We sell a catalogue range of handling equipment to small machine shops, integrators and technical colleges. Customers who load lathes, mills and presses by hand ask for a floor-mounted six-axis industrial robot arm. It must serve machines standing all round it, and they must be able to maintain it where it stands. We expect to sell 300 a year.

The arm works two shifts a day indoors at 5 to 40 °C, among dust and coolant mist. It runs from our existing cabinet, whose leads end in two size 16 B plugs. Shop air and twelve tool wires must be available near the elbow. Each arm ships with a simple vacuum tool frame, to which customers add their own cups and stops. A power cut must not let the arm drop.

We have machining, sheet-metal, welding, painting and assembly shops. Our suppliers cover castings, forgings, mouldings, extrusions, printed parts, gears, heat treatment, plating and electronics.

| Item | Target or limit |
|---|---|
| Payload, tool included | 20 kg, centred up to 60 mm ahead of the flange and 50 mm off its axis |
| Reach to wrist centre | 1,717 mm |
| Base turn | full circle, no blind sector |
| Wrist roll / bend / twist | ±180° / ±120° / ±300° |
| Speed, three main axes / wrist axes | at least 150 / 350°/s |
| Repeatability | ±0.1 mm |
| Mass without cabinet | at most 320 kg |
| Fixed base, without mating plugs | within 420 × 600 mm |
| Supply | 200 V three-phase, 2.8 kVA |
| Floor plate | four M16 on a 335 mm square |
| Tool flange | ISO 9409-1-40-4-M6 |
| Safety | ISO 10218-1; main axes stopped mechanically from full speed and load |
| Works cost | 15,000 € |

## Design

**What the load asks of each joint**

1. The worst holding case is the arm stretched out level. I budget 59 kg for the lower arm, 28 for the elbow, 17 for the forearm and 3 for the wrist. The shoulder then holds (59 × 0.38 + 28 × 0.76 + 17 × 1.3 + 23 × 1.71) × 9.81 = 1,030 N m. The elbow holds (17 × 0.54 + 23 × 0.945) × 9.81 = 300 N m. At the wrist, the load's centre lies √(165² + 50²) = 172 mm from the bend axis, which makes 34 N m. The wrist's own 3 kg, about 50 mm out, add 1.5.

**Reaching 1,717 mm without a balancer**

2. The shoulder stands 150 mm ahead of the base axis. The lower arm is 760 long and the forearm 795, offset 140. Reach is 150 + 760 + √(795² + 140²) = 1,717 mm.

3. A spring balancer would relieve the shoulder, but it adds links, bearings and cost. A two-stage cycloidal reducer rated at 1,078 N m holds the 1,030 N m alone, so I leave the balancer out. The margin is only 47 N m, and each kilogram in the forearm uses 13 of it. The elbow housing, forearm and wrist body are therefore aluminium A356. The base is cast iron, and the turret and lower arm are ductile iron, where stiffness matters more than mass.

**Six drives from few types**

4. J1 and J2 share one reducer and one motor plate, which serves the cost aim. J3 has a smaller reducer. All three have a ratio of 121.

| Axis | Motor torque × ratio × efficiency | Needed |
|---|---|---|
| J2 | 11.5 × 121 × 0.85 = 1,183, capped at 1,078 N m | 1,030 |
| J3 | 3.6 × 121 × 0.85 = 370 N m | 300 |
| J4, J5 | 0.64 × 80 × 0.78 = 40 N m, reducer rated at 63 | 35 |
| J6 | 0.64 × 50 × 0.7 = 22 N m | 10 |

J1 carries no weight in torque, so a 1.75 kW motor does there, against 2.4 kW at J2. This also spares the cabinet. J2's peak of 2,695 N m tilts the turret; with the 150 mm offset of the arm's weight that makes about 2,880 N m, and J1's main bearings are rated at 2,940. Lifting the arm at that peak adds some 200 N m more, so the controller must limit J2's acceleration. Every motor has a spring-applied brake. J2's holds 20 × 121 = 2,420 N m.

5. The J1 motor stands in the turret. Under the reducer it would need 198 mm behind its flange, where the pedestal has about 85 mm of room; the whole arm would rise. Beside the axis it would widen the base.

**A full circle that still has an end**

6. A fixed stop at J1 would block the circle: a 30 mm dog and a 20 mm finger at 196 mm radius take up 15°. Instead the dog pushes a slider that moves 30 mm each way before it stops, so J1 reaches 180° both ways.

7. J1 to J3 end on steel tubes that fold up in an overrun and are then replaced, each held by one M6. They stand the drives' peak torque; at J3 that is 1,000 / 0.125 = 8 kN. The long tube should take 45 kN × 27 mm = 1,215 J. At the 197°/s that its motor could reach, J1 would bring an estimated 1,110 J and leave only 9% in hand. The controller therefore holds J1 to 175°/s, which makes 1,110 × (175 / 197)² = 876 J. Rubber would be reusable but needs far more stroke for that energy.

**A lower arm that doesn't twist**

8. An open channel would be easy to cast and would hold the cables, but it is several times softer in torsion. I close it to a box with 12 mm walls and a 9 mm web. With 114 × 56 mm between wall middles, 4A²/Σ(s/t) × G/L gives about 450 kN m/rad. The conduit lies outside the web, under a sheet cover.

**A slim wrist**

9. A motor on the bend axis would end about 209 mm from the forearm's middle. I lay two 200 W motors crosswise in the forearm and drive the wrist by toothed belts, 750 and 550 long. The covers end at 109 mm.

10. J5 turns in two 50 × 65 bearings in a fork. J6 is driven through a shaft on the bend axis, a mitre pair and a strain wave set, and a preloaded crossed roller bearing carries the flange. Bending J5 also turns J6 by a fiftieth, which the controller must cancel.

**Cables through turning joints**

11. At J1 two 22 mm harnesses lie in rolling loops with a 70 mm bend radius. A 40 mm conduit passes J2 and J3. At J4 the wrist leads make three and a half turns round the hollow shaft. Over ±200° their radius changes from 46 to 46 × 3.5 / (3.5 ± 0.56), or 40 to 55 mm, in a room for 35 to 59. In-line couplers let each harness be tested before it is fitted.

12. Air and twelve wires end on the elbow's side plate. The tool's hose runs outside from there. Taking it through the wrist would need a hollow J6 drive.

**Making**

- Base, turret, lower arm, elbow housing, forearm, wrist body, rear and forearm covers and battery box: sand castings. At 300 a year patterns are affordable and steel dies are hard to repay. Most have 1.2 to 2° of draft on their main walls; the turret's walls are shaped by cores. Only seats, joint faces and holes are machined.
- Round motor plates, hubs, shafts and bearing parts: turned from 42CrMo4, except the roll shaft, which is cast in ductile iron and then turned. Journals are ground; the tracks of the output hubs, bevel housing and cross shaft are hardened.
- Motor adapter, bend cap and wrist nose: turned 6061-T6.
- Lids and flat plates: laser-cut S235, mostly tumbled and painted; the zero plates are brass.
- Tool frame: sawn bar and turned pillars in 6061-T6.
- Bought: motors, reducers, bearings, seals, belts, pulleys, mitre gears, connectors and fasteners.

**Assembly and service**

1. Put the cable clamps, liner, tray and stop slider in the base.
2. Fit the J1 drive in the turret. Lay the loops while the turret hangs over the base, then lower it and screw up from below.
3. Add the J2 drive and the lower arm, and join the coupler in the turret.
4. Build the elbow with its J3 and J4 drives and bolt it on.
5. Build the wrist into the forearm, then bolt the forearm to the roll shaft.
6. Wind in the wrist harness through the elbow's hatch, join its coupler, grease, set the zero plates, close the covers and fit the tool.

Belts come off under the forearm covers. All six reducers and the mitre gears are regreased through ports with the arm in place.

**Check against the brief**

- Payload: to be tested with weighed links. At the budgeted masses the continuous torque suffices, with only 4% in hand at J2. The tool frame is 77 mm deep, though. With the total load centred 50 mm beyond it, J5 holds (40 − 1.5) / (9.81 × 0.232) = 16.9 kg. For the full 20 kg the frame must shrink to about 40 mm deep.
- Reach: met, 1,717 mm.
- Base turn: met, ±180°.
- Wrist travel: met with a bare flange, at ±200°, ±140° and ±360°. **Missed with the tool fitted**: for its hose, soft limits hold roll and twist to ±90°, and beyond about 108° of bend the 250 mm frame can strike the forearm. Soft limits must then hold the bend to ±105° as well. Question to the buyer: will this travel do with the frame on, or are a hose led through the roll shaft and a hollow J6 drive, and a smaller frame, worth their cost?
- Speed: met by gearing, at 175°/s or more on the main axes and 400 or more on the wrist. J1, held to 175°/s for the sake of its stop, needs 175 / 6 × 121 = 3,530 of its motor's 4,000 rpm. Under load it isn't shown at J2 to J5. At 150°/s the stretched arm takes 1,030 / (121 × 0.85) = 10 N m at 3,025 rpm from J2's motor: 3.2 kW, above its rated 2.4 kW and the supply's 2.8 kVA. At the wanted speeds the loads in the table also exceed the rated power of the motors of J3 to J5. Such short peaks have to be checked on the motors' torque curves and against the supply.
- Repeatability: to be tested.
- Mass: specified at 270 kg with tool, against 320, but not shown until the parts' masses are added up; the first arm will be weighed.
- Base: met, 375 × 540 mm.
- Supply: 200 V met; 2.8 kVA to be tested over a duty cycle, as the motors' ratings add up to 5.5 kW.
- Floor plate: met, four 18 mm holes on a 335 mm square.
- Tool flange: met, four M6 on a 40 mm circle, 25 mm bore, 6 mm pin.
- Cabinet plugs, air and twelve tool wires: met, by two size 16 B housings, a hose union and a 12-pole socket.
- Power cut: brakes on all axes; holding to be tested.
- Safety: **missed at J1 and J2, not shown at J3**. An overrun at J2 tilts the turret with 45 × 0.152 = 6.8 kN m, over twice the rating of J1's main bearings. One at J1 brakes the turret with 45 × 0.196 = 8.8 kN m, whatever the speed. J1 turns about 2 × 1,110 / 3.44² = 188 kg m² with the arm stretched out, so J2's main bearings take (23 × 1.86 × 1.71 + 17 × 1.45 × 1.3 + 28 × 0.91 × 0.76 + 59 × 0.53 × 0.38) / 188 = 73% of that sideways: 6.4 kN m, again over twice their rating. The main bearings of both joints must therefore be inspected after either overrun. Before release J1 and J2 need softer, longer tubes that stay within the shock that the maker allows these bearings, at J1 in a longer track so that the slider keeps its 30 mm each way. That limit has to be had from the maker; the tubes' force and length, the track and the place of J2's lugs have then to be worked out from it. J1's buffer has 39% of energy in hand only with the drive off; pushing on at 12 kN, it adds 12 × 27 = 324 J and leaves 1%. J2 then brings 850 + 18 × 27 = 1,336 J, too much for its tube, and J3 needs 200 / (21 − 8) = 15 mm, where a 22 mm tube that folds in the same proportion as the long one gives only 22 × 27 / 43 = 14 mm. All three tubes must be sized for that push. The stops and conformity with ISO 10218-1 are to be tested.
- Environment and two-shift duty: seals and grease life to be tested. The motors' and plugs' protection against mist must be specified, and the life of reducers, bearings and belts worked out.
- Maintenance where it stands: **missed for J1's reducer and cable loops**. The turret comes off only by screws under the pedestal, so the arm must first leave the floor. That joint must be made to open from above.
- Cost: not costed. Shared drives, sand castings and sheet covers serve it.

Safe lifting is still missed. The arm may be lifted only folded, with J2 at 110° and J3 at −72°, on a spreader; unfolded it would turn over on its two eye bolts. Before release a load-tested lifting frame that fits only the folded arm, and locks it so, must replace them. Where it grips, how it locks J2 and J3 and what it must bear have still to be worked out. The model doesn't have this lifting frame or the other changes named above yet: it still has the two eye bolts, the shorter, stiffer tubes at J1 and J2, the 22 mm tubes at J3, the shorter track at J1, J1's output screws under the pedestal, and the outside hose with the 250 mm tool frame.

design.py (build123d, millimetres) builds the pieces and their assembly, and ends with product, the parts list, where each made piece names the folder of its shop programs. Part 1 of 6:

FILE: design.py
"""Six-axis industrial robot arm: 20 kg payload, 1717 mm reach.

Each link has its own frame, which with the lower arm upright and the forearm level lies as the base's does: the arm reaches toward -x.
"""

import functools
import math
from collections import defaultdict, namedtuple

from build123d import *


# Axes
SHOULDER_X, SHOULDER_Z = -150, 505
SHOULDER = (SHOULDER_X, SHOULDER_Z)
ARM_LENGTH, ELBOW_OFFSET, FOREARM_LENGTH, WRIST_LENGTH = 760, 140, 795, 105
POSE = {"J1": 0, "J2": 27.5, "J3": -48.5, "J4": 0, "J5": 37, "J6": 10}
# J3 counts against the lower arm; with the tilt of J2 the forearm covers -165 to +255 against level. At -86 it would lie on the shoulder boss.
TRAVEL = {"J1": (-180, 180), "J2": (-155, 110), "J3": (-80, 160), "J4": (-200, 200), "J5": (-140, 140), "J6": (-360, 360)}
OVERTRAVEL = 1.5  # the controller limits the travel; J1 to J3 meet their stops so far beyond it

# Shop standards
DRAFT, LEAD_IN = 1.2, 0.5
EDGE_BREAK, SCREW_HOLE_D = 0.4, 24  # the chamfer round cut faces that a hand meets, and the largest hole that it leaves out
SLIP, LARGE_SLIP, FLOAT, PRESS = 0.03, 0.1, 0.01, 0.02  # play of spigots, of those over 120 across and of a sliding bearing ring; interference
REGISTER = 0.02  # play of the three spigots that centre a main motor on its reducer
SEAL_RAMP, SEAL_RAMP_ANGLE, SEAL_RELIEF = 2, 30, 4  # an O-ring enters its bore over a ramp, and passes cross holes in a wider bore
PITCH = {3: 0.5, 4: 0.7, 5: 0.8, 6: 1, 8: 1.25, 10: 1.5, 12: 1.75, 14: 2}
CLEAR = {3: 3.4, 4: 4.5, 5: 5.5, 6: 6.6, 8: 9, 10: 11, 12: 13, 14: 15.5, 16: 18}
CAP_HEAD = {3: (5.5, 2.5), 4: (7, 3), 5: (8.5, 4), 6: (10, 5), 8: (13, 6), 10: (16, 8), 12: (18, 10), 14: (21, 12)}  # ISO 4762: head, key
BUTTON_HEAD = {3: (5.7, 1.65, 2), 4: (7.6, 2.2, 2.5), 5: (9.5, 2.75, 3), 6: (10.5, 3.3, 4), 8: (14, 4.4, 5)}  # ISO 7380: head, height, key
HEXAGON_HEAD = {6: (10, 4)}  # ISO 4017: flats, height
KEYWAY = {9: (3, 1.8, 1.4), 11: (4, 2.5, 1.8), 22: (6, 3.5, 2.8)}  # DIN 6885 by shaft: width, depth in the shaft, depth in the hub
THIN_SHEET, SHEET, PLATE, THICK_PLATE = 1.9, 3.04, 4.76, 6.35
PLUG_D, SMALL_PLUG_D = 12, 8
GREASE_PLUG = {PLUG_D: (1.5, 10), SMALL_PLUG_D: (1, 8)}  # DIN 906: pitch, length
GROMMET, LID_GROMMET, CONDUIT_HOLDER, GROMMET_LIP, HOLDER_COLLAR = (8, 12, 15), (5, 19, 23), (40, 46, 52), 2, 12  # bore, groove, rim
HARNESS_D, CLIP_WIDTH, CLIP_PAIR, CLIP_T, CLIP_BAND, CLIP_TAB = 22, 12, 13, 1.6, 2.3, 11  # cable clamps; two side by side hold each end of a flexing harness
CLIP_R, CLIP_SCREW = HARNESS_D / 2 + CLIP_BAND, HARNESS_D / 2 + CLIP_TAB
POWER_COUPLER, WRIST_COUPLER, COUPLER_LENGTHS, COUPLER_EAR = (28, 28), (24, 18), (20, 14), 6  # width and height; socket and plug; the screw's distance
COUPLER_DROP = 9  # from the top of the ear down to the leads
EARTH_WASHER_T, TERMINAL_T, TERMINAL_END = 0.6, 1, (21.8, 0, 2.8)
SHIM_T, MITRE_SHIM_T, FRICTION_T, BONDED_SEAL_T = 0.3, 1, 0.2, 1
SOCKET_THREAD, UNION_THREAD, UNION_HEIGHT = (16, 10), (14, 17), 18  # user sockets and air unions: diameter, length behind the face
ZERO_PLATE, ZERO_PLATE_T, ZERO_PLATE_HOLES, ZERO_NOTCH = (22, 12), 1.52, 13, 3
GREY, DARK_GREY = "#b4b4b8 paint", "#6c7276 paint"
STEEL, SHAFT_STEEL, CAST_ALLOY, BAR_ALLOY, BRASS = "mild steel S235", "alloy steel 42CrMo4", "aluminium A356", "aluminium 6061-T6", "brass C260"

# End stops: steel tubes that stand the drives' peak torques (12, 18 and 8 kN), fold up in an overrun and are then renewed
# The long one folds at 45 kN for 27 mm: 1210 J, where J1 brings 880 J and J2 850 J at top speed, stretched out, with payload and rotor.
# The short one folds at 21 kN and takes the 200 J of J3 in 10 mm. A notch starts the first fold; dog, slider and lugs bear 1.5 times these forces.
Buffer = namedtuple("Buffer", "wall length")
LONG_BUFFER, SHORT_BUFFER = Buffer(2.5, 43), Buffer(1.5, 22)
BUFFER_D, BUFFER_FLOOR, BUFFER_NOTCH = 25, 3, (0.3, 8, 3.15)  # the notch: its share of the wall, its distance from the tip, its width

# Cycloidal reducers; z runs from the seat of the case toward the output
Cycloidal = namedtuple("Cycloidal", "spigot flange barrel carrier face circle count screw output_screw cranks crank_circle")
LARGE_REDUCER = Cycloidal(190, 244, 200, 160, 53, 226, 12, 10, 12, 3, 80)
SMALL_REDUCER = Cycloidal(160, 190, 156, 124, 60, 175, 16, 8, 14, 2, 64)
SPIGOT_LENGTH, CASE_FLANGE, CARRIER_FLANGE, OUTPUT_THREAD, DISC_T = 14, 24, 24, 22, 12
CRANK_D, POST_D, POST_INSET, INPUT_BORE, PINION_D, PLANET_T = 18, 28, 24, 38, 20, 8
O_RING_CORD, O_RING_GROOVE, O_RING_Z = 2.5, (2, 3.4), -7
CLUSTER_R, CLUSTER_INNER_R, CLUSTER_SPREAD = 68.5, 50, 16
HEAD_SCREWS = [(x, z) for x in (-42, 42) for z in (-29, 0, 29)]

# Strain wave sets; z runs from the seat of the circular spline toward the input
StrainWave = namedtuple("StrainWave", "d width circle screw teeth_d cup boss boss_t bore boss_circle hub hub_top shaft")
WAVE_25 = StrainWave(85, 10, 75, 4, 63.5, 21.8, 40, 5.3, 20, 30, 25, 15.2, 11)
WAVE_20 = StrainWave(70, 7.5, 62, 3, 50.8, 21.3, 32, 4.3, 16, 24, 21, 12.2, 9)
SPLINE_SCREWS, CUP_SCREWS, CUP_ROOM_D = 12, 8, 66  # the room that the cup of size 25 needs

# Servo motors; z runs from the flange along the shaft, and stator, brake and encoder end so far behind it
Servo = namedtuple("Servo", "frame flange_t spigot spigot_h circle screw stator brake encoder cap rotor_d journal shaft shoulder tip")
LARGE_MOTOR = Servo(130, 12, 110, 6, 145, 8, 128, 172, 208, (78, 70, 0), 76, 25, 22, 6, 45)
TURRET_MOTOR = LARGE_MOTOR._replace(stator=124, brake=170, encoder=198)
ELBOW_MOTOR = Servo(100, 12, 95, 6, 115, 8, 92, 122, 165, (100, 68, -10), 56, 25, 22, 6, 45)
SMALL_MOTOR = Servo(60, 7, 50, 3, 70, 4, 62, 94, 114, (40, 44, 0), 30, 14, 11, 15, 30)
Socket = namedtuple("Socket", "z end d thread pitch")
POWER_SOCKET, SOCKET_DEPTH = {TURRET_MOTOR: Socket(-151, 66, 28, 23, 1), LARGE_MOTOR: Socket(-95, 88, 45, 40, 1.5)}, 14
STRAIGHT_PLUG_END, ANGLED_PLUG_END = (0, 0, 52), (36, 0, 50)
SMALL_PLUG, PLUG_NOSE, PLUG_DEPTH, SIDE_OUTLET = (8, 16, 14), {"power": (5, 12), "signal": (7, 8)}, 5, (0, 10, 8)  # neither nose enters the other socket
SLEEVE_D, SLEEVE_END, GEAR_SCREW_SEAT = 35, 50, 60  # input gears
MOTOR_PLATE_T, LARGE_PLATE_D, ELBOW_PLATE_D, PLATE_RIM, PLATE_O_RING_Z = 16, 176, 150, 9, 11.5
PLATE_SCREW_ANGLE, PULLER_ANGLE, PLATE_PILOT = 10, -5, (134, 5)

# Bearings and seals: bore, outside, width
ROLL_BEARING, BEND_BEARING, FLANGE_BEARING, SHAFT_BEARING, PILOT_BEARING = (80, 100, 10), (50, 65, 7), (40, 65, 10), (12, 21, 5), (8, 16, 5)
PULLEY_BEARING = (12, 24, 6)
INPUT_SEAL, ROLL_SEAL, OUTPUT_SEAL, MOTOR_SEAL, GENERATOR_SEAL, CROSS_SEAL = (35, 52, 7), (100, 120, 12), (50, 62, 5), (14, 22, 4), (25, 32, 4), (16, 22, 4)
END_PLAY, PILOT_SHIM_T, SEAL_GAP, TRACK_RAMP = 0.1, 0.5, 0.3, 0.8  # a track's ramp starts so far under its seal's lip

# Base
FOOT, FOOT_PAD, FOOT_UNDER, FOOT_TOP, ANCHOR_SQUARE = 375, 90, 10, 24, 335
BASE_DOWELS = [(-130, -170), (130, -170), (130, 170)]
DRUM_R, DRUM_TOP = 186, 157
WELL_R, WELL_UNDER, WELL_FLOOR = 171, 3, 17
PEDESTAL = [(0, 13), (115, 13), (94, 113), (0, 113)]  # as cast
PEDESTAL_ROOM = [(0, 0), (104, 0), (82, 83), (0, 83)]
PEDESTAL_TOP, PEDESTAL_UNDER = 109.5, 85
GALLERY, GALLERY_MOUTH, GALLERY_END = (0, 96), 104, 55  # J1 is greased from under its spur gears
DUCT_END, DUCT_HALF, DUCT_TOP, DUCT_ROOM_HALF, DUCT_ROOF, BOX_SEAT = 314, 120, 145, 102, 137, 152
DUCT_SCREWS = [(y, z) for y in (-110, 110) for z in (32, 80, 128)]
RECEPTACLES, RECEPTACLE_CUTOUT, RECEPTACLE_HOLES = [(-62, 80), (0, 80)], (35, 86), (32, 103)  # size 16 B bulkhead housings
AIR_INLET, USER_INLET, GREASE_INLET = (52, 60), (52, 104), (84, 96)
# Two harnesses roll in the cable well, each with one leg on its floor and one in the turret's ring
LOW_LEG_R, HIGH_LEG_R, HIGH_LEG_Z = 150, 141, 169
BASE_CLIP_ANGLES, LOOP_BENDS, TURRET_CLIP_ANGLES = (57, 5), (197, -95), (97, 5)
# Where the bends never come, a tray carries the upper legs; where they do, the wall is lined
TRAY_R, TRAY_ARC, TRAY_SEAT, TRAY_SCREW_R, TRAY_SCREW_ANGLES = (126, 169), (3, 99), 149, 162, range(15, 94, 26)
TRAY_LIP, TRAY_LIP_ANGLE, TRAY_BEND_R = 12, 45, 2.5
LINER_T, LINER_Z, LINER_ARC = 1, (26, 152), (104, 320)
# The dog under the turret carries a slider along before it stops, so that J1 can pass 180 degrees both ways
DOG_X, DOG_WIDTH, DOG_UNDER = (-207, -186), 30, 147.5
SLIDER_X, SLIDER_FLOOR, SLIDER_BAR, SLIDER_LENGTH, SLIDER_TRAVEL, SLIDER_PLAY, FINGER = 204, 114, (34.925, 44.45), 50, 30, 0.5, (20, 22)
SLIDER_Y = (FINGER[0] + DOG_WIDTH) / 2 + SLIDER_PLAY  # it lies where the dog last left it
TRACK_WIDTH, TRACK_UNDER = 36, 100
GIB_X, GIB_HALF, GIB_SEAT, GIB_T, GIB_GRIP, GIB_SCREWS = (211, 239.575), 50, 146, 12.7, 4.5, [(230.5, y) for y in range(-40, 41, 20)]
BASE_ZERO, TURRET_ZERO = (247, 38), (232, 38)
BASE_EARTHS = [((118, 52), 55), ((108, 68), 95)]  # screw, and the angle at which the wire leaves
BOX_X, BOX_SIZE, BOX_HEIGHT, BOX_WALL, BOX_FLOOR = 283, (58, 170), 82, 4, 8
BOX_SCREWS, BOX_CABLE_WAY, BOX_LID_HOLES = [(-16, 8), (16, 8)], (0, 8), (44, 156)
BOARD_AT, BOARD_SIZE, BOARD_HOLES, BOARD_T, STANDOFF = (0, -36), (42, 60), (33, 51), 1.6, 10
PACK_SOCKETS, BOARD_OUTLET = [(-7, 17), (7, 17)], (0, -19)
BATTERY_AT, BATTERY_SIZE, BATTERY_EARS = (0, 46), (32, 30, 54), 42

# Turret
DISC_R, DISC_UNDER, DISC_TOP, DISC_HOLE_CIRCLE, TAIL, TAIL_FACE = 210, 160, 180, 394, (240, 58), 239.5
TAIL_BOSS, SMALL_HOLE_R, SMALL_HOLE_ANGLES, DOG_PAD_HOLES = (225, -45), 181, (-85, 95), [(181, 49), (181, 59), (189, 54)]
DOME_R, DOME_TOP, COVE_R, DOG_PAD_ANGLE, DOG_PAD = 173, 215, 20, 54, [(161, -36), (180, -30), (196, -10), (196, 10), (180, 30), (161, 36)]
FRONT_HOLES = [(-186, -18), (-186, 18)]
CABLE_RING, RING_FLARE, BRIDGE_UNDER, BRIDGE_ARC = (124, 162, 203), (170, 174), 181, 40
NEAR_WALL, FAR_WALL, TUB_FRONT, TUB_REAR, TUB_TOP = -112, 84, -140, 112, 343
DECK_R, DECK_TOP, STEP_FRONT, STEP_UNDER = 188, 291, -206, 306
KNEE = [(STEP_FRONT, STEP_UNDER + 4), (-160, 200), (-120, 200), (-120, STEP_UNDER + 4)]
CHEEK_R, CHEEK_FACE, CHEEK_SEAT, CHEEK_BORES = 135, 25, 98, (128, 168)
RIB = [(-281, 480), (STEP_FRONT, TUB_TOP - 4), (STEP_FRONT + 13, TUB_TOP - 4), (-268, 480)]
CHEEK_BEAD = (12, 5)
POCKET_X, POCKET_Y, POCKET_FLOOR, POCKET_TOP, MOTOR_WAY = (-98, 80), (-98, 71), 236, 514, 140
J1_MOTOR_SEAT, J2_MOTOR_SEAT = 214, 20
# It is lifted only folded, with J2 at 110 and J3 at -72, on a spreader whose slings pass either side of the forearm.
# The centre of mass then hangs 55 under the line of the eyes, and the far eye takes 240 kg of its 340.
EYE_BOLTS, EYE_ROOM, EYE_BOSS_D = [(96, -88), (96, 62)], 60, 42
EYE_SEAT_D, EYE_SEAT = 34, TUB_TOP + 1  # spot-faced seats for the collars of DIN 580 M12
WALL_PAD, WALL_PAD_SIZE, WALL_PAD_HOLES = (-32, 285), (128, 102), (104, 80)
ZERO_LUG = [(-195, 615), (-195, 662), (-162, 662), (-162, 648), (-144, 648), (-144, 657), (-122, 657), (-122, 615)]
ZERO_LUG_HOLE, J2_ZERO_X, CHEEK_HOLE_ANGLES = (-169, 645), -27, (50, 124, 134)
HOOD = [(70, 205), (182, 205), (92, 295), (70, 295)]
HOOD_FRONT = [(-100, 205), (100, 205), (48, 295), (-48, 295)]
HOOD_ROOM = [(100, 194), (157, 194), (157, 216), (90, 283), (60, 283), (60, 240), (100, 240)]
HOOD_FACE = Plane((0, 132, 255), x_dir=(-1, 0, 0), z_dir=(0, 1, 1))
HOOD_SCREWS = [(-62, -18), (62, -18), (-26, 36)]
CONDUIT_D = 40
DECK_LID_FRONT, DECK_SCREWS = 120, [(130, -101), (130, 73)]
TURRET_CLIP_SCREW, POWER_COUPLER_SCREW, POWER_COUPLER_SEAT = (69, -59), (160, 0), 250
J1_PORT, J2_PORT = (20, 191), (62, SHOULDER_Z + 10)

# Lower arm
HUB_R, HEAD_R, ARM_FRONT, ARM_REAR, ARM_WALL = 110, 101, -88, 38, 12
ARM_MIDDLE = (ARM_FRONT + ARM_REAR) / 2
ARM_WAIST = [(ARM_REAR, 235), (ARM_REAR, 565), (ARM_FRONT, 560), (ARM_FRONT, 130)]
ARM_PARTING, ARM_INNER, ARM_OUTER, HUB_SKIRT, HUB_FACE, HEAD_SKIRT, HEAD_FLOOR, HEAD_RIM = 166, 160, 272, 135, 179, 122, 168, 184
ARM_BOW = [(HUB_SKIRT, -130), (HUB_SKIRT, 114), (ARM_INNER, 190), (ARM_INNER, 595), (HEAD_SKIRT, 656), (HEAD_SKIRT, 880),
           (HEAD_RIM, 880), (HEAD_RIM, 665), (ARM_OUTER, 510), (ARM_OUTER, 150), (HUB_FACE, 25), (HUB_FACE, -130)]
# Between its hubs the arm is a closed box; the harness runs outside the web, under the cover
ARM_WEB, WEB_T, CORE_WINDOW = 227, 9, (30, 46)
ARM_FLOOR = [(HUB_FACE, -130), (HUB_FACE, 70), (ARM_WEB, 215), (ARM_WEB, 520), (HEAD_FLOOR + 6, 680), (HEAD_FLOOR, 690), (HEAD_FLOOR, 880), (300, 880), (300, -130)]
ARM_HOLLOW = [(ARM_INNER + ARM_WALL, 135), (190, 135), (ARM_WEB - WEB_T, 218), (ARM_WEB - WEB_T, 517), (186, 612), (ARM_INNER + ARM_WALL, 612)]
ARM_COVER_Z, ARM_COVER_WIDTH = (158, 503), 116
ARM_COVER_SCREWS = [(ARM_MIDDLE + x, z) for x in (-48, 48) for z in (190, 478)]
ARM_MOUNTS = [(ARM_MIDDLE + x, z) for x in (-50, 50) for z in (215, 505)]
ARM_DIMPLES, ARM_SLOTS = [(ARM_MIDDLE - 28, 555), (ARM_MIDDLE + 28, 555)], [(ARM_MIDDLE, 252), (ARM_MIDDLE, 453)]
ARM_TIE_HOLES = [(-62, 466), (-62, 450), (-4, 420), (-4, 288)]
ARM_SMALL_HOLES, FRONT_PAD = [(ARM_MIDDLE, z) for z in (530, 555, 580)], ((ARM_FRONT - 3, ARM_FRONT + 8), (200, 240))
SADDLES, SADDLE_HOLES, SADDLE_T, SADDLE_R = [(ARM_MIDDLE, 305), (ARM_MIDDLE, 400)], 62, 1.5, CONDUIT_D / 2 - 0.4  # they squeeze the conduit
ARM_EARTH = (12, 370)
# A block on the arm strikes buffers on lugs of the next link: the block's sides and ends about the joint, its face, and the level of the buffers
Stop = namedtuple("Stop", "joint x z face level buffer")
SHOULDER_STOP, ELBOW_STOP = Stop("J2", (-42, 14), (130, 174), 104, 117, LONG_BUFFER), Stop("J3", (-20, 20), (-140, -110), 88, 102, SHORT_BUFFER)
SHOULDER_LUG, ELBOW_LUG, LUG_RIM = (56, 40), (48, 36), 14  # thickness and width; how far a lug stands past its buffer's axis
LUG_PAD, LUG_PAD_FACE = [(-140, 420), (-140, 308), (-120, 278), (-30, 278), (8, 388), (-50, 432)], 94  # it spreads the shoulder lugs' load in the wall
HEAD_PORT, HEAD_RIB = (0, ARM_LENGTH + 40), [(-100, 700), (-40, 678), (30, 678), (90, 700), (90, 710), (28, 688), (-38, 688), (-100, 710)]
MOUNT_DEPTH = 4
FRONT_PAD_RISE, HEAD_FRONT_FACE = 12, -97.4  # the front pad's holes above the parting, and the drafted wall at the cable guide's hole
HEAD_PAD, HEAD_FRONT_HOLE, J3_ZERO_ANGLE, J3_ZERO_R = (0, ARM_LENGTH + 58), (142, 715), 103, 112

# Elbow housing
ELBOW_R, ELBOW_FACE, ELBOW_SEAT, ELBOW_ROOM_R, J3_MOTOR_SEAT, ELBOW_LID_CIRCLE = 101, -92, 80, 84, 36, 183
ROLL_AXIS = (0, ELBOW_OFFSET)
NOSE_X, BULKHEAD_X, REAR_X, REAR_LEDGE = -228, (-62, -8), 70, 67
BARREL = [(NOSE_X, 0), (NOSE_X, 68), (-222, 68), (-200, 82), (-10, 77), (-10, 0)]
BARREL_ROOM = [(NOSE_X, 0), (NOSE_X, 43), (-198, 43), (-198, 60), (-190, 68), (BULKHEAD_X[0], 66), (BULKHEAD_X[0], 27), (0, 27), (0, 0)]
BELLY, BELLY_HALF = [(-196, 140), (-196, 72), (-70, -15), (0, 140)], 58
BELLY_ROOM = [(-150, 100), (-150, 62), (-70, 10), (-50, 50), (-85, 100)]
TROUGH = [(-185, 110), (-185, 76), (-122, 34), (-74, 62), (-74, 110)]  # the main harness passes under the coil
COUPLER_WAY, COUPLER_WAY_X = [(10, 60), (42, 62), (57, 86), (57, 120), (10, 120)], (-105, -73)
# The coil, its bush, its clamps and its plug are reached through a hatch in the far side
HATCH = [(-50, 92), (-50, 192), (-168, 192), (-168, 158), (-128, 130), (-118, 76), (-72, 76)]
HATCH_WINDOW = [(-62, 97), (-62, 178), (-156, 178), (-156, 164), (-118, 137), (-111, 97)]
HATCH_FACE, HATCH_SCREWS = 84, [(-57, 185), (-161, 185), (-110, 85), (-69, 88)]
GEARBOX_X, GEARBOX_Z, GEARBOX_HALF, GEARBOX_ROOM_Z, GEARBOX_ROOM_HALF = -22, (40, 219), 80, (96, 204), 62
GLAND, GLAND_FACE, GLAND_CIRCLE, GLAND_SIDE, GLAND_GAP = (-173, 96), 88, 70, 70, 0.6
GLAND_BOSS = [(0, GLAND_FACE), (46, GLAND_FACE), (48, 0), (20, -45), (0, -45)]
SIDE_PLATE, SIDE_PLATE_SIZE, SIDE_PLATE_HOLES, SIDE_FACE = (25, 176), (78, 62), (64, 48), -83
AIR_OUTLET, USER_SOCKET = (-14, 0), (15, 0)
NAME_PAD, CLIP_PAD, TOP_BOSSES, TOP_BOSS_Z, TOP_PAD = (-45, 128), (-176, ELBOW_OFFSET), [(-155, 0), (-70, 0)], 230, (28, 44)
SIDE_BOSS, TAG_X, TAG_ANGLE, NOSE_PLUG, NOSE_PLUG_FACE = (-69, 141), -169, 162, (-209, 146), 69
COIL_R, COIL_D, COIL_X, COIL_BUSH = 46, 14, -88, (24, 10)
COIL_RIB, COIL_CLIP_Z, WRIST_COUPLER_Z = ((-75, -60), (94, 158)), 142, 104
REAR_COVER_Z, REAR_COVER_SIZE, REAR_COVER_DEPTH, REAR_COVER_NOTCH, REAR_COVER_SCREWS = 148, (156, 138), 60, 45, [(-70, -11), (70, -11)]
LID_LEAD, ROLL_VENT, J4_ZERO_FACE = (60, 36), (-190, 108), -73
J3_PORT, J3_WALL = (59, 0), 12
J4_INLET, J4_OUTLET = (-6, 0), (-36, 0)  # the grease enters behind the wave generator and leaves beyond the teeth

# J4, along x of the elbow
ROLL_SPLINE_X, ROLL_BEARING_X, ADAPTER_T, SPLINE_ROOM_D, ADAPTER_BOSS = -22, -214, 20.2, 114, (100, 5)
ROLL_FLANGE_D, ROLL_FLANGE_T, ROLL_TUBE_D, ROLL_SHOULDER, ROLL_BORE, ROLL_WINDOW = 122, 11, 56, (84, 1.5), (40, 162), 92
OUTPUT_HUB_LENGTH, HUB_COLLAR, HUB_COLLAR_D, SEAL_LIP_D = 16, 2, 54, 58

# Forearm, from the wrist centre back along +x
FOREARM_R, FOREARM_HALF, FOREARM_FRONT, COVER_PITCH, COVER_SCREW_R, LAND_R = 56, 80, -52, 89, 50, 44
FOREARM_END = 4 * COVER_PITCH
COVER_SCREWS = [(k * COVER_PITCH, z) for k in range(5) for z in (-COVER_SCREW_R, COVER_SCREW_R)] + [(FOREARM_END + COVER_SCREW_R, 0)]
COVER_FLANGE, COVER_HEIGHT, COVER_WALL, CROWN_R = 4, 28, 3.5, 46
HOSE_CLIPS, HOSE_CLIP, HOSE_CLIP_T = COVER_SCREWS[:9:4], (-9, 4.5), 1
FORK_HALF, FORK_END, FORK_SCOOP, FORK_BOSS_D, FORK_BOSS_FACE = 50, 122, 36, 78, 28.5
ROOT_X, ROOT_D, ROOT_CIRCLE = (543, 566), 136, 104
ROOT_PAD_D, ROOT_PAD_X, ROOT_SEAT_X = 24, ROOT_X[0] - 6, ROOT_X[0] - 3  # conical pads under the root screws: their foot, and their face as cast and as milled
ROOT_SEAT_CUT, ROOT_SEAT_MARGIN = (14, 36, 6), 1.5  # the cutter's room, and how far it runs past a pad or stays off the fin
ROOT_DOWEL, DOWEL = [(-ROOT_CIRCLE / 2, 0)], (6, 14)
ROOT_COVER, ROOT_COVER_SEAT, ROOT_COVER_HOLES = (22, 42), 65, [(-5, -14), (-5, 14)]
NECK_CLIP, CHEEK_HOLES = (453, -41), [(0, -56), (COVER_PITCH, -56)]
FIN_HALF, NECK_BORE = 11, 28
NECK = [(385, 104, 56), (420, 80, 50), (460, 60, 46), (505, 58, 46), (546, 66, 52)]  # x, width and height of the level tube
MOTOR_ROOM_X, MOTOR_ROOM_HALF, WEB_FACE, CHEEK_FLOOR, SPLINE_BOSS = (142, 385), 58, 69, 58, 79
BEND_MOTOR_X, TWIST_MOTOR_X, BELT_PLATE_Y, MOTOR_WINDOW = 315, 215, 67, (70, 66)
BELT_PLATE, BELT_PLATE_HOLES, BELT_ADJUST = (104, 70), (84, 52), 3
J5_INLET, J5_OUTLET, SLOT_WASHER_T = (-26.5, 0), (9.7, 58), 0.8  # the grease enters by the bend cap and leaves beyond the teeth
BELT_PITCH, BELT_WIDTH, PULLEY_TEETH, PULLEY_Y, PULLEY_WIDTH, PULLEY_RECESS = 5, 9, 24, 87.5, 13, 3

# Wrist: J5 along y, J6 along -x, both from the wrist centre
WRIST_HALF, WRIST_R, WRIST_COLLAR, WRIST_FACE, WRIST_D, NOSE_CIRCLE = 27, 33, 43, 56, 96, 84
GEAR_ROOM_D, GEAR_ROOM_END, BEVEL_CIRCLE, BEVEL_FLANGE_END, BEVEL_PILOT = 35, 18, 42, 49, 3
MITRE_PORT, J6_OUTLET_X, J6_OUTLET_ANGLE = (-18, 0), -49, 65
CLAMP_RING_T = {WAVE_25: 4.5, WAVE_20: 3}
MITRE_MODULE, MITRE_TEETH, MITRE_FACE, MITRE_TOE, MITRE_BACK = 1.5, 20, 6, 11, 29
CUP_D, CUP_FLANGE_D, CUP_FLANGE, CUP_CIRCLE = 34, 48, (41, 45), 41
TWIST_SPLINE, NOSE_FLANGE, NOSE_END, NOSE_FLATS = 58, 10, 92, 84
RETAINER_D, RETAINER_T, RETAINER_GRIP, RETAINER_CIRCLE = 82, 7, 3.7, 73
FLANGE_D, FLANGE_BORE, FLANGE_CIRCLE, FLANGE_PIN = 50, 25, 40, 6  # ISO 9409-1-40-4-M6
END_GAP, WASHER_T = 0.2, 1  # a shaft ends short of its hub, and the nose short of its bearing, so that the screws clamp

# Tool
TOOL_WIDTH, TOOL_BASE, TOOL_BASE_T, TOOL_PLATE, TOOL_PLATE_T, TOOL_GRIP = 76.2, 250, 15.875, 236, 9.525, 9
PILLAR_D, PILLAR_LENGTH, PILLAR_GRID = 18, 52, (204, 52)
POST_DIAMETER, POST_LENGTH, POST_SPAN = 10, 66, 180
EJECTOR_AT, EJECTOR_HOLES, NOZZLE_Z, VACUUM_Z, PORT_REACH = (-18, TOOL_BASE_T / 2), 36, 72, 59, 13
SPIGOT_SHANK, SPIGOT_HEIGHT, PILLAR_SCREW_SEAT = (20, 8), 5, 6.5

# Places that follow from the sizes above
ROLL_CUP_X = ROLL_SPLINE_X - WAVE_25.cup
ROLL_SHAFT_X = ROOT_X[1] - ROLL_FLANGE_T - FOREARM_LENGTH
ROLL_SHAFT_LENGTH = ROLL_CUP_X - OUTPUT_HUB_LENGTH - ROLL_SHAFT_X
BEND_CUP_Y = WRIST_HALF + OUTPUT_HUB_LENGTH
HUB_BODY, HUB_PILOT = OUTPUT_HUB_LENGTH - 2 * FRICTION_T, 4
BEND_BEARING_Y = BEND_CUP_Y - HUB_COLLAR - BEND_BEARING[2]
BEND_SPLINE_Y = BEND_CUP_Y + WAVE_25.cup
OUTER_BEARING_Y = BEND_SPLINE_Y + WAVE_25.hub_top + 1
PULLEY_SEAT = OUTER_BEARING_Y + SHAFT_BEARING[2]
PULLEY_CLAMP = PULLEY_Y + PULLEY_WIDTH - PULLEY_RECESS
TWIST_HUB_TOP = TWIST_SPLINE - WAVE_20.hub_top
TWIST_BEARING = TWIST_HUB_TOP - MITRE_SHIM_T - SHAFT_BEARING[2]
TWIST_CUP = TWIST_SPLINE + WAVE_20.cup
FLANGE_START = NOSE_END - FLANGE_BEARING[2]


# Patterns and features

X, Y, Z = Vector(1, 0, 0), Vector(0, 1, 0), Vector(0, 0, 1)
WAYS = {"X": X, "Y": Y, "Z": Z}
CENTRE = [(0, 0)]
CUT = Mode.SUBTRACT


def polar(r, angle, about=(0, 0)):
    return about[0] + r * math.cos(math.radians(angle)), about[1] + r * math.sin(math.radians(angle))


def ring(d, count, start=0.0, about=(0, 0)):
    return [polar(d / 2, start + 360 * k / count, about) for k in range(count)]


def grid(size, about=(0, 0)):
    return [(about[0] + i * size[0] / 2, about[1] + j * size[1] / 2) for i, j in ((-1, -1), (1, -1), (1, 1), (-1, 1))]


def shifted(points, by):
    return [(u + by[0], v + by[1]) for u, v in points]


def clip_pair(r, angle):
    """The screws of two clamps side by side on a circle."""
    return ring(CLIP_PAIR, 2, angle + 90, polar(r, angle))


def touch(point, centre, r, side):
    """Where a line from the point touches the circle."""
    du, dv = point[0] - centre[0], point[1] - centre[1]
    return polar(r, math.degrees(math.atan2(dv, du) + side * math.acos(r / math.hypot(du, dv))), centre)


def clusters(start):
    """The twelve output screws of a large reducer."""
    spots = [(CLUSTER_R, -CLUSTER_SPREAD), (CLUSTER_R, 0), (CLUSTER_R, CLUSTER_SPREAD), (CLUSTER_INNER_R, 0)]
    return [polar(r, start + 120 * k + angle) for k in range(3) for r, angle in spots]


def output_holes(size):
    return clusters(0) if size is LARGE_REDUCER else HEAD_SCREWS


def case_holes(size, about=(0, 0)):
    return ring(size.circle, size.count, 180 / size.count, about)


def plate_holes(d):
    return ring(d - 2 * PLATE_RIM, 4, PLATE_SCREW_ANGLE)


def plate_threads(d, about=(0, 0)):
    """The same holes as the casting has them."""
    return ring(d - 2 * PLATE_RIM, 4, -PLATE_SCREW_ANGLE, about)


def spot(axis, at, level):
    """The point at this level along the axis; at gives its other two coordinates."""
    point = list(at)
    point.insert("XYZ".index(axis), level)
    return Vector(*point)


def across(axis, level):
    return {"X": Plane.YZ.offset(level), "Y": Plane.XZ.offset(-level), "Z": Plane.XY.offset(level)}[axis]


def block(x, y, z, mode=Mode.ADD):
    with Locations((sum(x) / 2, sum(y) / 2, sum(z) / 2)):
        Box(abs(x[1] - x[0]), abs(y[1] - y[0]), abs(z[1] - z[0]), mode=mode)


def rod(axis, d, start, end, at=CENTRE, mode=Mode.ADD, draft=0.0):
    """Round bosses or holes along an axis; with draft they narrow toward their end."""
    length, up = abs(end - start), (Align.CENTER, Align.CENTER, Align.MIN)
    with Locations(*[Plane(spot(axis, p, start), z_dir=WAYS[axis] * (end - start)) for p in at]):
        if draft:
            Cone(d / 2, d / 2 - length * math.tan(math.radians(draft)), length, align=up, mode=mode)
        else:
            Cylinder(d / 2, length, align=up, mode=mode)


def pad(axis, start, end, sketch, mode=Mode.ADD, draft=0.0):
    """Extrudes a sketch along an axis, from one level to another."""
    way = WAYS[axis] * math.copysign(1, end - start)
    faces = [face if face.normal_at().dot(way) > 0 else -face for face in (across(axis, start) * sketch).faces()]
    return extrude(faces, amount=abs(end - start), dir=way, taper=draft, mode=mode)


def rounded(size, r, at=CENTRE):
    with BuildSketch() as sketch:
        with Locations(*at):
            RectangleRounded(*size, r)
    return sketch.sketch


def spanning(u, v, r):
    return rounded((u[1] - u[0], v[1] - v[0]), r, [(sum(u) / 2, sum(v) / 2)])


def outline(points, r=0):
    with BuildSketch() as sketch:
        Polygon(*points, align=None)
        if r:
            fillet(sketch.vertices(), r)
    return sketch.sketch


def oval(length, width, at=CENTRE):
    with BuildSketch() as sketch:
        with Locations(*at):
            SlotOverall(length, width)
    return sketch.sketch


def hub_keyway(shaft, start, end):
    width, _, depth = KEYWAY[shaft]
    block((0, shaft / 2 + depth), (-width / 2, width / 2), (start, end), CUT)


# A machined feature runs along its axis from top to floor. kind: drill, tap, port (tapped for a plug), ream, bore,
# seat (H7, with a lead-in), sealed seat (with a ramp for an O-ring) or pocket (size: two sides and the corner radius).
# A hole that stays open is countersunk by the edge break. sunk: 1 at its top, 2 at both ends.
Feature = namedtuple("Feature", "name kind axis size top floor at through sunk", defaults=(CENTRE, False, 0))


def machine(features):
    for f in features:
        down = math.copysign(1, f.floor - f.top)
        if f.kind == "pocket":
            a, b, r = f.size
            pad(f.axis, f.top, f.floor, rounded((a, b), min(r, min(a, b) / 2 - 0.001), f.at), CUT)
        elif f.kind == "port":
            pitch, length = GREASE_PLUG[f.size]
            rod(f.axis, f.size, f.top, f.top + down * (length + 4), f.at, CUT)
            rod(f.axis, f.size - pitch, f.top, f.floor, f.at, CUT)
        else:
            rod(f.axis, f.size, f.top, f.floor, f.at, CUT)
        if f.kind == "tap" and not f.through:
            rod(f.axis, tap_drill(f.size), f.floor, f.floor + down * 2 * PITCH[f.size], f.at, CUT)
        if f.kind == "seat":
            rod(f.axis, f.size + 2 * LEAD_IN, f.top, f.top + down * 2 * LEAD_IN, f.at, CUT, draft=45)
        if f.kind == "sealed seat":
            mouth = f.size + 2 * SEAL_RAMP * math.tan(math.radians(SEAL_RAMP_ANGLE))
            rod(f.axis, mouth, f.top, f.top + down * 2 * SEAL_RAMP, f.at, CUT, draft=SEAL_RAMP_ANGLE)
        for level, inward in ((f.top, down), (f.floor, -down))[:f.sunk]:
            rod(f.axis, f.size + 2 * EDGE_BREAK, level, level + inward * 2 * EDGE_BREAK, f.at, CUT, draft=45)


def machine_slanted(holes):
    """Pairs of a plane and a hole that goes into it."""
    for plane, f in holes:
        with Locations(plane), Locations(*f.at):
            if f.sunk:
                CounterSinkHole(f.size / 2, f.size / 2 + EDGE_BREAK, -f.floor, 90)
            else:
                Hole(f.size / 2, -f.floor)
            if f.kind == "tap" and not f.through:
                Hole(tap_drill(f.size) / 2, 2 * PITCH[f.size] - f.floor)


def direction(way):
    return WAYS[way[1]] * int(way[0] + "1")


def faces_at(part, way, level):
    """The flat faces that look this way at this level."""
    return [face for face in part.faces().filter_by(GeomType.PLANE) if face.normal_at().dot(direction(way)) > 0.9999 and abs(face.center().dot(WAYS[way[1]]) - level) < 0.01]


def borders(part, way, level):
    """Their edges, each with the face beyond it. An edge runs with its flat face on the left."""
    sides = defaultdict(list)
    for face in part.faces():
        for edge in face.edges():
            sides[edge].append(face)
    return [(edge, beyond) for face in faces_at(part, way, level) for edge in face.edges() for beyond in sides[edge] if beyond != face]


def break_edges(piece, faces):
    """Chamfers the square outside edges round these faces, each given by the way that it looks and its level."""
    for way, level in faces:
        square = [edge for edge, wall in borders(piece.part, way, level) if direction(way).cross(wall.normal_at(edge @ 0.5)).dot(edge % 0.5) > 0.9]
        chamfer([edge for edge in square if not edge.is_closed or edge.length > math.pi * SCREW_HOLE_D], EDGE_BREAK)


def radial(axis, level, r, angle, about=(0, 0)):
    """The plane that touches a round face."""
    return Plane(spot(axis, polar(r, angle, about), level), x_dir=WAYS[axis], z_dir=spot(axis, polar(1, angle), 0))


def buffer_seats(stop, centre, sense):
    """The faces that carry the two buffers; sense is 1 if the arm turns on their link, and -1 if that turns on the arm."""
    slope = (ARM_INNER - stop.level) * math.tan(math.radians(DRAFT))
    return [Plane(Pos(spot("Y", centre, 0)) * Rot(0, sense * (end + side * OVERTRAVEL), 0)
                  * Plane((x + side * (stop.buffer.length - slope), stop.level, sum(stop.z) / 2), x_dir=Y, z_dir=-side * X).location)
            for side, x, end in zip((-1, 1), stop.x, TRAVEL[stop.joint])]


def stop_lugs(seats, size, root):
    """Lugs that rise along y from the root, each behind a buffer's seat."""
    for seat in seats:
        rise = seat.origin.Y - root
        foot = Plane(seat.origin - rise * Y, x_dir=seat.z_dir, z_dir=Y) * Pos(rise * math.tan(math.radians(DRAFT)) - size[0] / 2, 0) * rounded(size, 3)
        extrude(foot, rise + LUG_RIM, taper=DRAFT)


def buffer_threads(seats):
    """They stand square to the lugs' drafted faces."""
    return [(Plane(seat.location * Rot(0, DRAFT, 0)), Feature("buffer", "tap", "Z", 6, 0, -11)) for seat in seats]


def tap_drill(d):
    return round(d - PITCH[d] + 0.01, 1)


# A turned piece: the diameters and lengths of its outside and of its bore, from z = 0 up, and its grooves (diameter, middle, width).
Turned = namedtuple("Turned", "outside bore grooves", defaults=((), ()))
Track = namedtuple("Track", "d length")  # a step that a lip seal runs on, and climbs by a ramp


def stepped(steps, side):
    """Radius and height along the outside (side 1) or the bore (-1), with a lead-in on each edge that stands out."""
    points, z = [], 0
    for k, (d, length) in enumerate(steps):
        for j, level, way in ((k - 1, z, 1), (k + 1, z + length, -1)):
            rise = side * (d - steps[j][0]) / 2 if 0 <= j < len(steps) else math.inf
            lead = 0 if not d or rise < 0.9 or length < 1.4 else LEAD_IN if min(rise, length) >= 2.5 else 0.3
            run = drop = lead
            if isinstance(steps[k], Track):
                drop = TRACK_RAMP + (d - round(d)) / 2
                run = drop / math.tan(math.radians(SEAL_RAMP_ANGLE))
            corner = [(d / 2 - side * drop, level), (d / 2, level + way * run)] if lead else [(d / 2, level)]
            points += corner[::way]
        z += length
    return points


def turn(shape):
    length = sum(step[1] for step in shape.outside)
    for steps, side, mode in ((shape.outside, 1, Mode.ADD), (shape.bore, -1, CUT)):
        run = []
        for point in [(0, 0), *stepped(steps, side), (0, length)]:
            run.append(point)
            if point[0] == 0:
                if len(run) > 2:
                    revolve(Plane.XZ * outline(run), Axis.Z, mode=mode)
                run = [point]
    for d, z, width in shape.grooves:
        revolve(Plane.XZ * outline(grid((10, width), (d / 2 + 5, z))), Axis.Z, mode=CUT)


def turned_piece(shape, features=()):
    with BuildPart() as piece:
        turn(shape)
        machine(features)
    return piece.part


def interference(bearing):
    """That of a k5 or m5 journal. The bearings work in opposed pairs, each between a shoulder of the shaft and one of the housing."""
    return min(PRESS, round(bearing[0] / 1200, 3))


def journal(bearing):
    """Inner rings turn under their load, and are tight; that of the flange bearing slides on and is clamped."""
    return bearing[0] + (-FLOAT if bearing == FLANGE_BEARING else interference(bearing))


def housing_bore(bearing):
    """Outer rings slide in; those of J4 and J5 do so with the casting warmed to 60 C, and then have no play."""
    return bearing[1] + (-FLOAT if bearing in (ROLL_BEARING, BEND_BEARING) else FLOAT)


def keyseat(name, shaft, length, z):
    width, depth, _ = KEYWAY[shaft]
    return Feature(name, "pocket", "X", (width, length, width / 2), shaft / 2, shaft / 2 - depth, [(0, z)])


# Base

ZERO_SCREWS = ring(ZERO_PLATE_HOLES, 2)
SLIDER_POCKET = (TRACK_WIDTH, SLIDER_LENGTH + 2 * (LONG_BUFFER.length + SLIDER_TRAVEL), 6)
TRAY_SCREWS = [polar(TRAY_SCREW_R, angle) for angle in TRAY_SCREW_ANGLES]
BASE_FEATURES = [
    Feature("screw seats", "bore", "Z", 158, PEDESTAL_UNDER - 2, PEDESTAL_UNDER),
    Feature("J1 output screws", "drill", "Z", CLEAR[12], PEDESTAL_UNDER, PEDESTAL_TOP, clusters(180), True),
    Feature("anchor holes", "drill", "Z", CLEAR[16], 0, FOOT_TOP - 2, grid((ANCHOR_SQUARE, ANCHOR_SQUARE)), True, sunk=2),
    Feature("dowel holes", "ream", "Z", 12, 0, FOOT_TOP, BASE_DOWELS, True, sunk=2),
    Feature("anchor spot faces", "bore", "Z", 32, FOOT_TOP, FOOT_TOP - 2, grid((ANCHOR_SQUARE, ANCHOR_SQUARE)), sunk=1),
    Feature("rim of the pedestal", "bore", "Z", LARGE_REDUCER.barrel, PEDESTAL[-1][1], PEDESTAL_TOP),
    Feature("J1 carrier seat", "seat", "Z", LARGE_REDUCER.carrier, PEDESTAL_TOP, DISC_UNDER - LARGE_REDUCER.face),
    Feature("battery box screws", "tap", "Z", 5, BOX_SEAT, DUCT_ROOF, shifted(BOX_SCREWS, (BOX_X, 0)), True),
    Feature("battery lead way", "drill", "Z", 18, BOX_SEAT, DUCT_ROOF, shifted([BOX_CABLE_WAY], (BOX_X, 0)), True),
    Feature("J1 grease inlet", "drill", "Z", 8, DISC_UNDER - LARGE_REDUCER.face, GALLERY[1] - 4, [(GALLERY_END, 0)]),
    Feature("track of the stop slider", "pocket", "Z", SLIDER_POCKET, GIB_SEAT, SLIDER_FLOOR, [(SLIDER_X, 0)]),
    Feature("gib screws", "tap", "Z", 8, GIB_SEAT, GIB_SEAT - 23, GIB_SCREWS),
    Feature("zero plate screws", "tap", "Z", 3, BOX_SEAT, BOX_SEAT - 6, ring(ZERO_PLATE_HOLES, 2, 90, BASE_ZERO)),
    Feature("connector plate screws", "tap", "X", 5, DUCT_END, DUCT_END - 11, DUCT_SCREWS),
]
J1_GALLERY = Feature("J1 grease gallery", "port", "X", SMALL_PLUG_D, GALLERY_MOUTH, GALLERY_END + 1, [GALLERY])
WELL_DRAINS = Feature("drains of the cable well", "drill", "Z", 8, WELL_UNDER, WELL_FLOOR, ring(2 * WELL_R - 30, 8, 22.5), True, sunk=1)
BASE_CLIPS = [(p, angle + 180) for angle in BASE_CLIP_ANGLES for p in clip_pair(LOW_LEG_R - CLIP_SCREW, angle)]
WELL_THREADS = Feature("harness clips and earth", "tap", "Z", 5, WELL_UNDER, WELL_FLOOR, [at for at, _ in BASE_CLIPS + BASE_EARTHS], True, sunk=1)
TRAY_THREADS = Feature("tray screws", "tap", "Z", 5, TRAY_SEAT, TRAY_SEAT - 10, TRAY_SCREWS)
BASE_FACES = [("-Z", 0), ("+X", DUCT_END), ("+Z", BOX_SEAT), ("+Z", GIB_SEAT)]


@functools.cache
def base_skin():
    with BuildPart() as skin:
        pad("Z", FOOT_UNDER, FOOT_TOP, rounded((FOOT, FOOT), 10), draft=DRAFT)
        rod("Z", 2 * DRUM_R, FOOT_UNDER, DRUM_TOP, draft=DRAFT)
        fillet(skin.edges(Select.NEW), 4)
        pad("Z", FOOT_UNDER, DUCT_TOP, spanning((100, DUCT_END + 20), (-DUCT_HALF, DUCT_HALF), 5), draft=DRAFT)
        fillet(skin.edges().filter_by(Axis.X).filter_by_position(Axis.Z, DUCT_TOP - 1, DUCT_TOP + 1), 6)
        split(bisect_by=across("X", DUCT_END), keep=Keep.BOTTOM)
        pad("Z", FOOT_UNDER, 0, rounded((FOOT_PAD, FOOT_PAD), 10, grid((FOOT - FOOT_PAD, FOOT - FOOT_PAD))), draft=DRAFT)
        rod("Z", 2 * WELL_R + 16, FOOT_UNDER, WELL_UNDER, draft=30)
        pad("Z", DUCT_ROOF, BOX_SEAT, rounded([side + 2 for side in BOX_SIZE], 6, [(BOX_X, 0)]), draft=DRAFT)
        pad("Z", DUCT_ROOF, BOX_SEAT, rounded((24, 28), 3, shifted([BASE_ZERO], (6, 0))), draft=DRAFT)
        pad("Z", DUCT_ROOF, GIB_SEAT, spanning((SLIDER_X + 12, GIB_X[1] + 0.5), (-GIB_HALF - 4, GIB_HALF + 4), 3), draft=DRAFT)
    return skin.part

@functools.cache
def base_room():
    """The cable well round the pedestal, the duct, and the hollow under the pedestal"""
    with BuildPart() as room:
        rod("Z", 2 * WELL_R, WELL_FLOOR, DRUM_TOP + 10)
        revolve(Plane.XZ * outline(PEDESTAL), Axis.Z, mode=CUT)
        fillet(room.edges().group_by(Axis.Z)[0], 6)
        pad("X", 125, DUCT_END + 10, spanning((-DUCT_ROOM_HALF, DUCT_ROOM_HALF), (FOOT_TOP, DUCT_ROOF), 8))
        pad("Z", DUCT_TOP, TRACK_UNDER, spanning((WELL_R + 2, GIB_X[1] + 2), (-DUCT_HALF, DUCT_HALF), 10), CUT, DRAFT)
        for angle in TRAY_SCREW_ANGLES:
            pad("Z", TRAY_SEAT, TRAY_SEAT - 14, Rot(0, 0, angle) * spanning((TRAY_SCREW_R - 9, WELL_R + 12), (-10, 10), 6), CUT, DRAFT)
        rod("X", 18, GALLERY_END, GALLERY_MOUTH, [GALLERY], CUT)
        revolve(Plane.XZ * outline(PEDESTAL_ROOM), Axis.Z)
    return room.part


def make_base():
    with BuildPart() as base:
        add(base_skin())
        add(base_room(), mode=CUT)
        machine([*BASE_FEATURES, J1_GALLERY, WELL_DRAINS, WELL_THREADS, TRAY_THREADS])
        break_edges(base, BASE_FACES)
    return base.part


def tray_section(angle):
    return Plane.XZ.rotated((0, 0, angle)) * outline(grid((TRAY_R[1] - TRAY_R[0], THIN_SHEET), (sum(TRAY_R) / 2, THIN_SHEET / 2)))


def make_loop_tray():
    """The upper legs slide onto it over lips that are bent down"""
    with BuildPart() as tray:
        revolve(tray_section(TRAY_ARC[0]), Axis.Z, TRAY_ARC[1] - TRAY_ARC[0])
        for side, angle in zip((-1, 1), TRAY_ARC):
            fold = Axis((0, 0, -TRAY_BEND_R), polar(-side, angle))
            revolve(tray_section(angle), fold, TRAY_LIP_ANGLE)
            extrude(tray_section(angle).rotate(fold, TRAY_LIP_ANGLE), -side * TRAY_LIP)
        rod("Z", CLEAR[5], 0, THIN_SHEET, TRAY_SCREWS, CUT)
    return tray.part


BUFFER_HOLE = Feature("screw hole", "drill", "Z", CLEAR[6], 0, BUFFER_FLOOR, CENTRE, True)


def buffer_shape(size):
    share, back, width = BUFFER_NOTCH
    return Turned([(BUFFER_D, size.length)], [(0, BUFFER_FLOOR), (BUFFER_D - 2 * size.wall, size.length - BUFFER_FLOOR)],
                  [(BUFFER_D - 2 * share * size.wall, size.length - back, width)])


def make_long_crush_buffer():
    return turned_piece(buffer_shape(LONG_BUFFER), [BUFFER_HOLE])


def make_short_crush_buffer():
    return turned_piece(buffer_shape(SHORT_BUFFER), [BUFFER_HOLE])


SLIDER_FOOT = GIB_SEAT - SLIDER_FLOOR - SLIDER_PLAY
SLIDER_BUFFER = (0, TRACK_WIDTH / 2)  # with room for its folds on three sides
SLIDER_FEATURES = [Feature("buffer", "tap", "X", 6, side * SLIDER_LENGTH / 2, side * (SLIDER_LENGTH / 2 - 11), [SLIDER_BUFFER]) for side in (-1, 1)]


def make_stop_slider():
    """It runs along x, with its finger toward the drum"""
    width, height = SLIDER_BAR
    with BuildPart() as slider:
        pad("Z", 0, SLIDER_FOOT, outline(grid((SLIDER_LENGTH, width))))
        pad("Z", SLIDER_FOOT, height, outline(grid(FINGER, (0, (width - FINGER[1]) / 2))))
        machine(SLIDER_FEATURES)
    return slider.part


GIB_SIZE, GIB_HOLES = (2 * GIB_HALF, round(GIB_X[1] - GIB_X[0], 3)), [(y, sum(GIB_X) / 2 - x) for x, y in GIB_SCREWS]
GIB_FEATURES = [Feature("counterbores", "bore", "Z", 14, GIB_T, GIB_GRIP, GIB_HOLES), Feature("screw holes", "drill", "Z", CLEAR[8], GIB_GRIP, 0, GIB_HOLES, True)]


def make_slider_gib():
    """In an overrun it holds the slider's heel down against 30 kN"""
    with BuildPart() as gib:
        pad("Z", 0, GIB_T, outline(grid(GIB_SIZE)))
        machine(GIB_FEATURES)
    return gib.part


def make_zero_plate():
    """The notches of two plates face each other at a joint's zero; they are set when the robot is calibrated."""
    edge = ZERO_PLATE[1] / 2
    with BuildPart() as plate:
        pad("Z", 0, ZERO_PLATE_T, rounded(ZERO_PLATE, 1))
        pad("Z", 0, ZERO_PLATE_T, outline([(0, edge - ZERO_NOTCH), (ZERO_NOTCH / 2, edge), (-ZERO_NOTCH / 2, edge)]), CUT)
        rod("Z", CLEAR[3], 0, ZERO_PLATE_T, ZERO_SCREWS, CUT)
    return plate.part


def user_holes(thickness, socket, union):
    for thread, at in ((SOCKET_THREAD, socket), (UNION_THREAD, union)):
        rod("Z", thread[0] + 0.4, 0, thickness, [at], CUT)


def make_connector_plate():
    with BuildPart() as plate:
        pad("Z", 0, PLATE, spanning((3 - DUCT_HALF, DUCT_HALF - 3), (FOOT_UNDER + 3, DUCT_TOP - 2), 6))
        pad("Z", 0, PLATE, rounded(RECEPTACLE_CUTOUT, 2, RECEPTACLES), CUT)
        rod("Z", CLEAR[5], 0, PLATE, DUCT_SCREWS, CUT)
        user_holes(PLATE, USER_INLET, AIR_INLET)
        rod("Z", UNION_THREAD[0] + 0.4, 0, PLATE, [GREASE_INLET], CUT)
        machine(CONNECTOR_PLATE_FEATURES)
    return plate.part


RECEPTACLE_SCREWS = [p for at in RECEPTACLES for p in grid(RECEPTACLE_HOLES, at)]
CONNECTOR_PLATE_FEATURES = [Feature("receptacle screws", "tap", "Z", 4, PLATE, 0, RECEPTACLE_SCREWS, True)]

BATTERY_SCREWS = ring(BATTERY_EARS, 2, 90, BATTERY_AT)
BOX_FEATURES = [
    Feature("lid screws", "tap", "Z", 4, BOX_HEIGHT, BOX_HEIGHT - 10, grid(BOX_LID_HOLES)),
    Feature("box screws", "drill", "Z", CLEAR[5], 0, BOX_FLOOR, BOX_SCREWS, True),
    Feature("lead way", "drill", "Z", GROMMET[1], 0, BOX_FLOOR, [BOX_CABLE_WAY], True),
    Feature("standoffs and battery", "tap", "Z", 3, 0, BOX_FLOOR, grid(BOARD_HOLES, BOARD_AT) + BATTERY_SCREWS, True),
]


def box_skin():
    with BuildPart() as skin:
        pad("Z", BOX_HEIGHT, 0, rounded(BOX_SIZE, 6), draft=DRAFT)
    return skin.part


def box_room():
    with BuildPart() as room:
        pad("Z", BOX_HEIGHT + 3, BOX_FLOOR, rounded([side - 2 * BOX_WALL for side in BOX_SIZE], 4), draft=DRAFT)
        fillet(room.edges().group_by(Axis.Z)[0], 2)
        rod("Z", 16, 0, BOX_HEIGHT + 3, grid(BOX_LID_HOLES), CUT, DRAFT)
    return room.part


def make_battery_box():
    with BuildPart() as box:
        add(box_skin())
        add(box_room(), mode=CUT)
        machine(BOX_FEATURES)
    return box.part


def make_battery_lid():
    with BuildPart() as lid:
        pad("Z", 0, THIN_SHEET, rounded(BOX_SIZE, 6))
        rod("Z", CLEAR[4], 0, THIN_SHEET, grid(BOX_LID_HOLES), CUT)
    return lid.part


def make_backup_board():
    with BuildPart() as board:
        pad("Z", 0, BOARD_T, outline(grid(BOARD_SIZE)))
        rod("Z", 3.2, 0, BOARD_T, grid(BOARD_HOLES), CUT)
    return board.part


# Turret

J2_PLATE_SEAT = J2_MOTOR_SEAT + MOTOR_PLATE_T
J1_RELIEF_END = J1_MOTOR_SEAT - MOTOR_PLATE_T - 1
TURRET_CLIPS = [(p, angle) for angle in TURRET_CLIP_ANGLES for p in clip_pair(HIGH_LEG_R + CLIP_SCREW, angle)]
CHEEK_FEET = (STEP_FRONT + 2, TUB_TOP - 8), (TUB_REAR - 8, TUB_TOP - 8)
SHOULDER_SEATS = buffer_seats(SHOULDER_STOP, SHOULDER, 1)
J1_PORT_X, J2_PORT_X = -DOME_R, SHOULDER_X - CHEEK_R
TURRET_FEATURES = [
    Feature("J1 case seat", "sealed seat", "Z", LARGE_REDUCER.spigot, DISC_UNDER, DISC_UNDER + SPIGOT_LENGTH + 1),
    Feature("relief at the J1 port", "bore", "Z", LARGE_PLATE_D + SEAL_RELIEF, DISC_UNDER + SPIGOT_LENGTH + 1, J1_RELIEF_END),
    Feature("J1 motor plate seat", "sealed seat", "Z", LARGE_PLATE_D, J1_RELIEF_END, J1_MOTOR_SEAT),
    Feature("J1 case screws", "tap", "Z", 10, DISC_UNDER, DISC_UNDER + 19, case_holes(LARGE_REDUCER)),
    Feature("J1 plate screws", "tap", "Z", 6, J1_MOTOR_SEAT, J1_MOTOR_SEAT + 11, plate_threads(LARGE_PLATE_D)),
    Feature("holes for limit dogs", "tap", "Z", 12, DISC_UNDER, DISC_TOP, [p for k, p in enumerate(ring(DISC_HOLE_CIRCLE, 12)) if k % 6], True, sunk=2),
    Feature("hole in the tail", "tap", "Z", 8, DISC_UNDER, DISC_TOP, [(TAIL[0] - 14, 0)], True, sunk=2),
    Feature("harness clips under the disc", "tap", "Z", 5, DISC_UNDER, DISC_UNDER + 10, [at for at, _ in TURRET_CLIPS]),
    Feature("J2 case seat", "sealed seat", "Y", LARGE_REDUCER.spigot, CHEEK_SEAT, CHEEK_SEAT - SPIGOT_LENGTH - 1, [SHOULDER]),
    Feature("J2 case screws", "tap", "Y", 10, CHEEK_SEAT, CHEEK_SEAT - 19, case_holes(LARGE_REDUCER, SHOULDER)),
    Feature("J2 plate pilot", "bore", "Y", PLATE_PILOT[0], J2_PLATE_SEAT + 18, J2_PLATE_SEAT, [SHOULDER], True),
    Feature("J2 motor plate seat", "sealed seat", "Y", LARGE_PLATE_D + LARGE_SLIP, CHEEK_FACE, J2_PLATE_SEAT, [SHOULDER]),
    Feature("J2 plate screws", "tap", "Y", 6, J2_PLATE_SEAT, J2_PLATE_SEAT + 11, plate_threads(LARGE_PLATE_D, SHOULDER)),
]
TURRET_FACES = [("-Z", DISC_UNDER), ("+Y", CHEEK_SEAT)]
TURRET_EDGES = [*TURRET_FACES, ("-Z", DOG_UNDER)]
FRONT_DRILLINGS = [Feature("hole over the dog", "drill", "Z", 8, DISC_TOP, DISC_TOP - 6, [(-DISC_HOLE_CIRCLE / 2, 0)], sunk=1),
                   Feature("small holes beside it", "drill", "Z", 5, DISC_TOP, DISC_TOP - 6, FRONT_HOLES, sunk=1)]
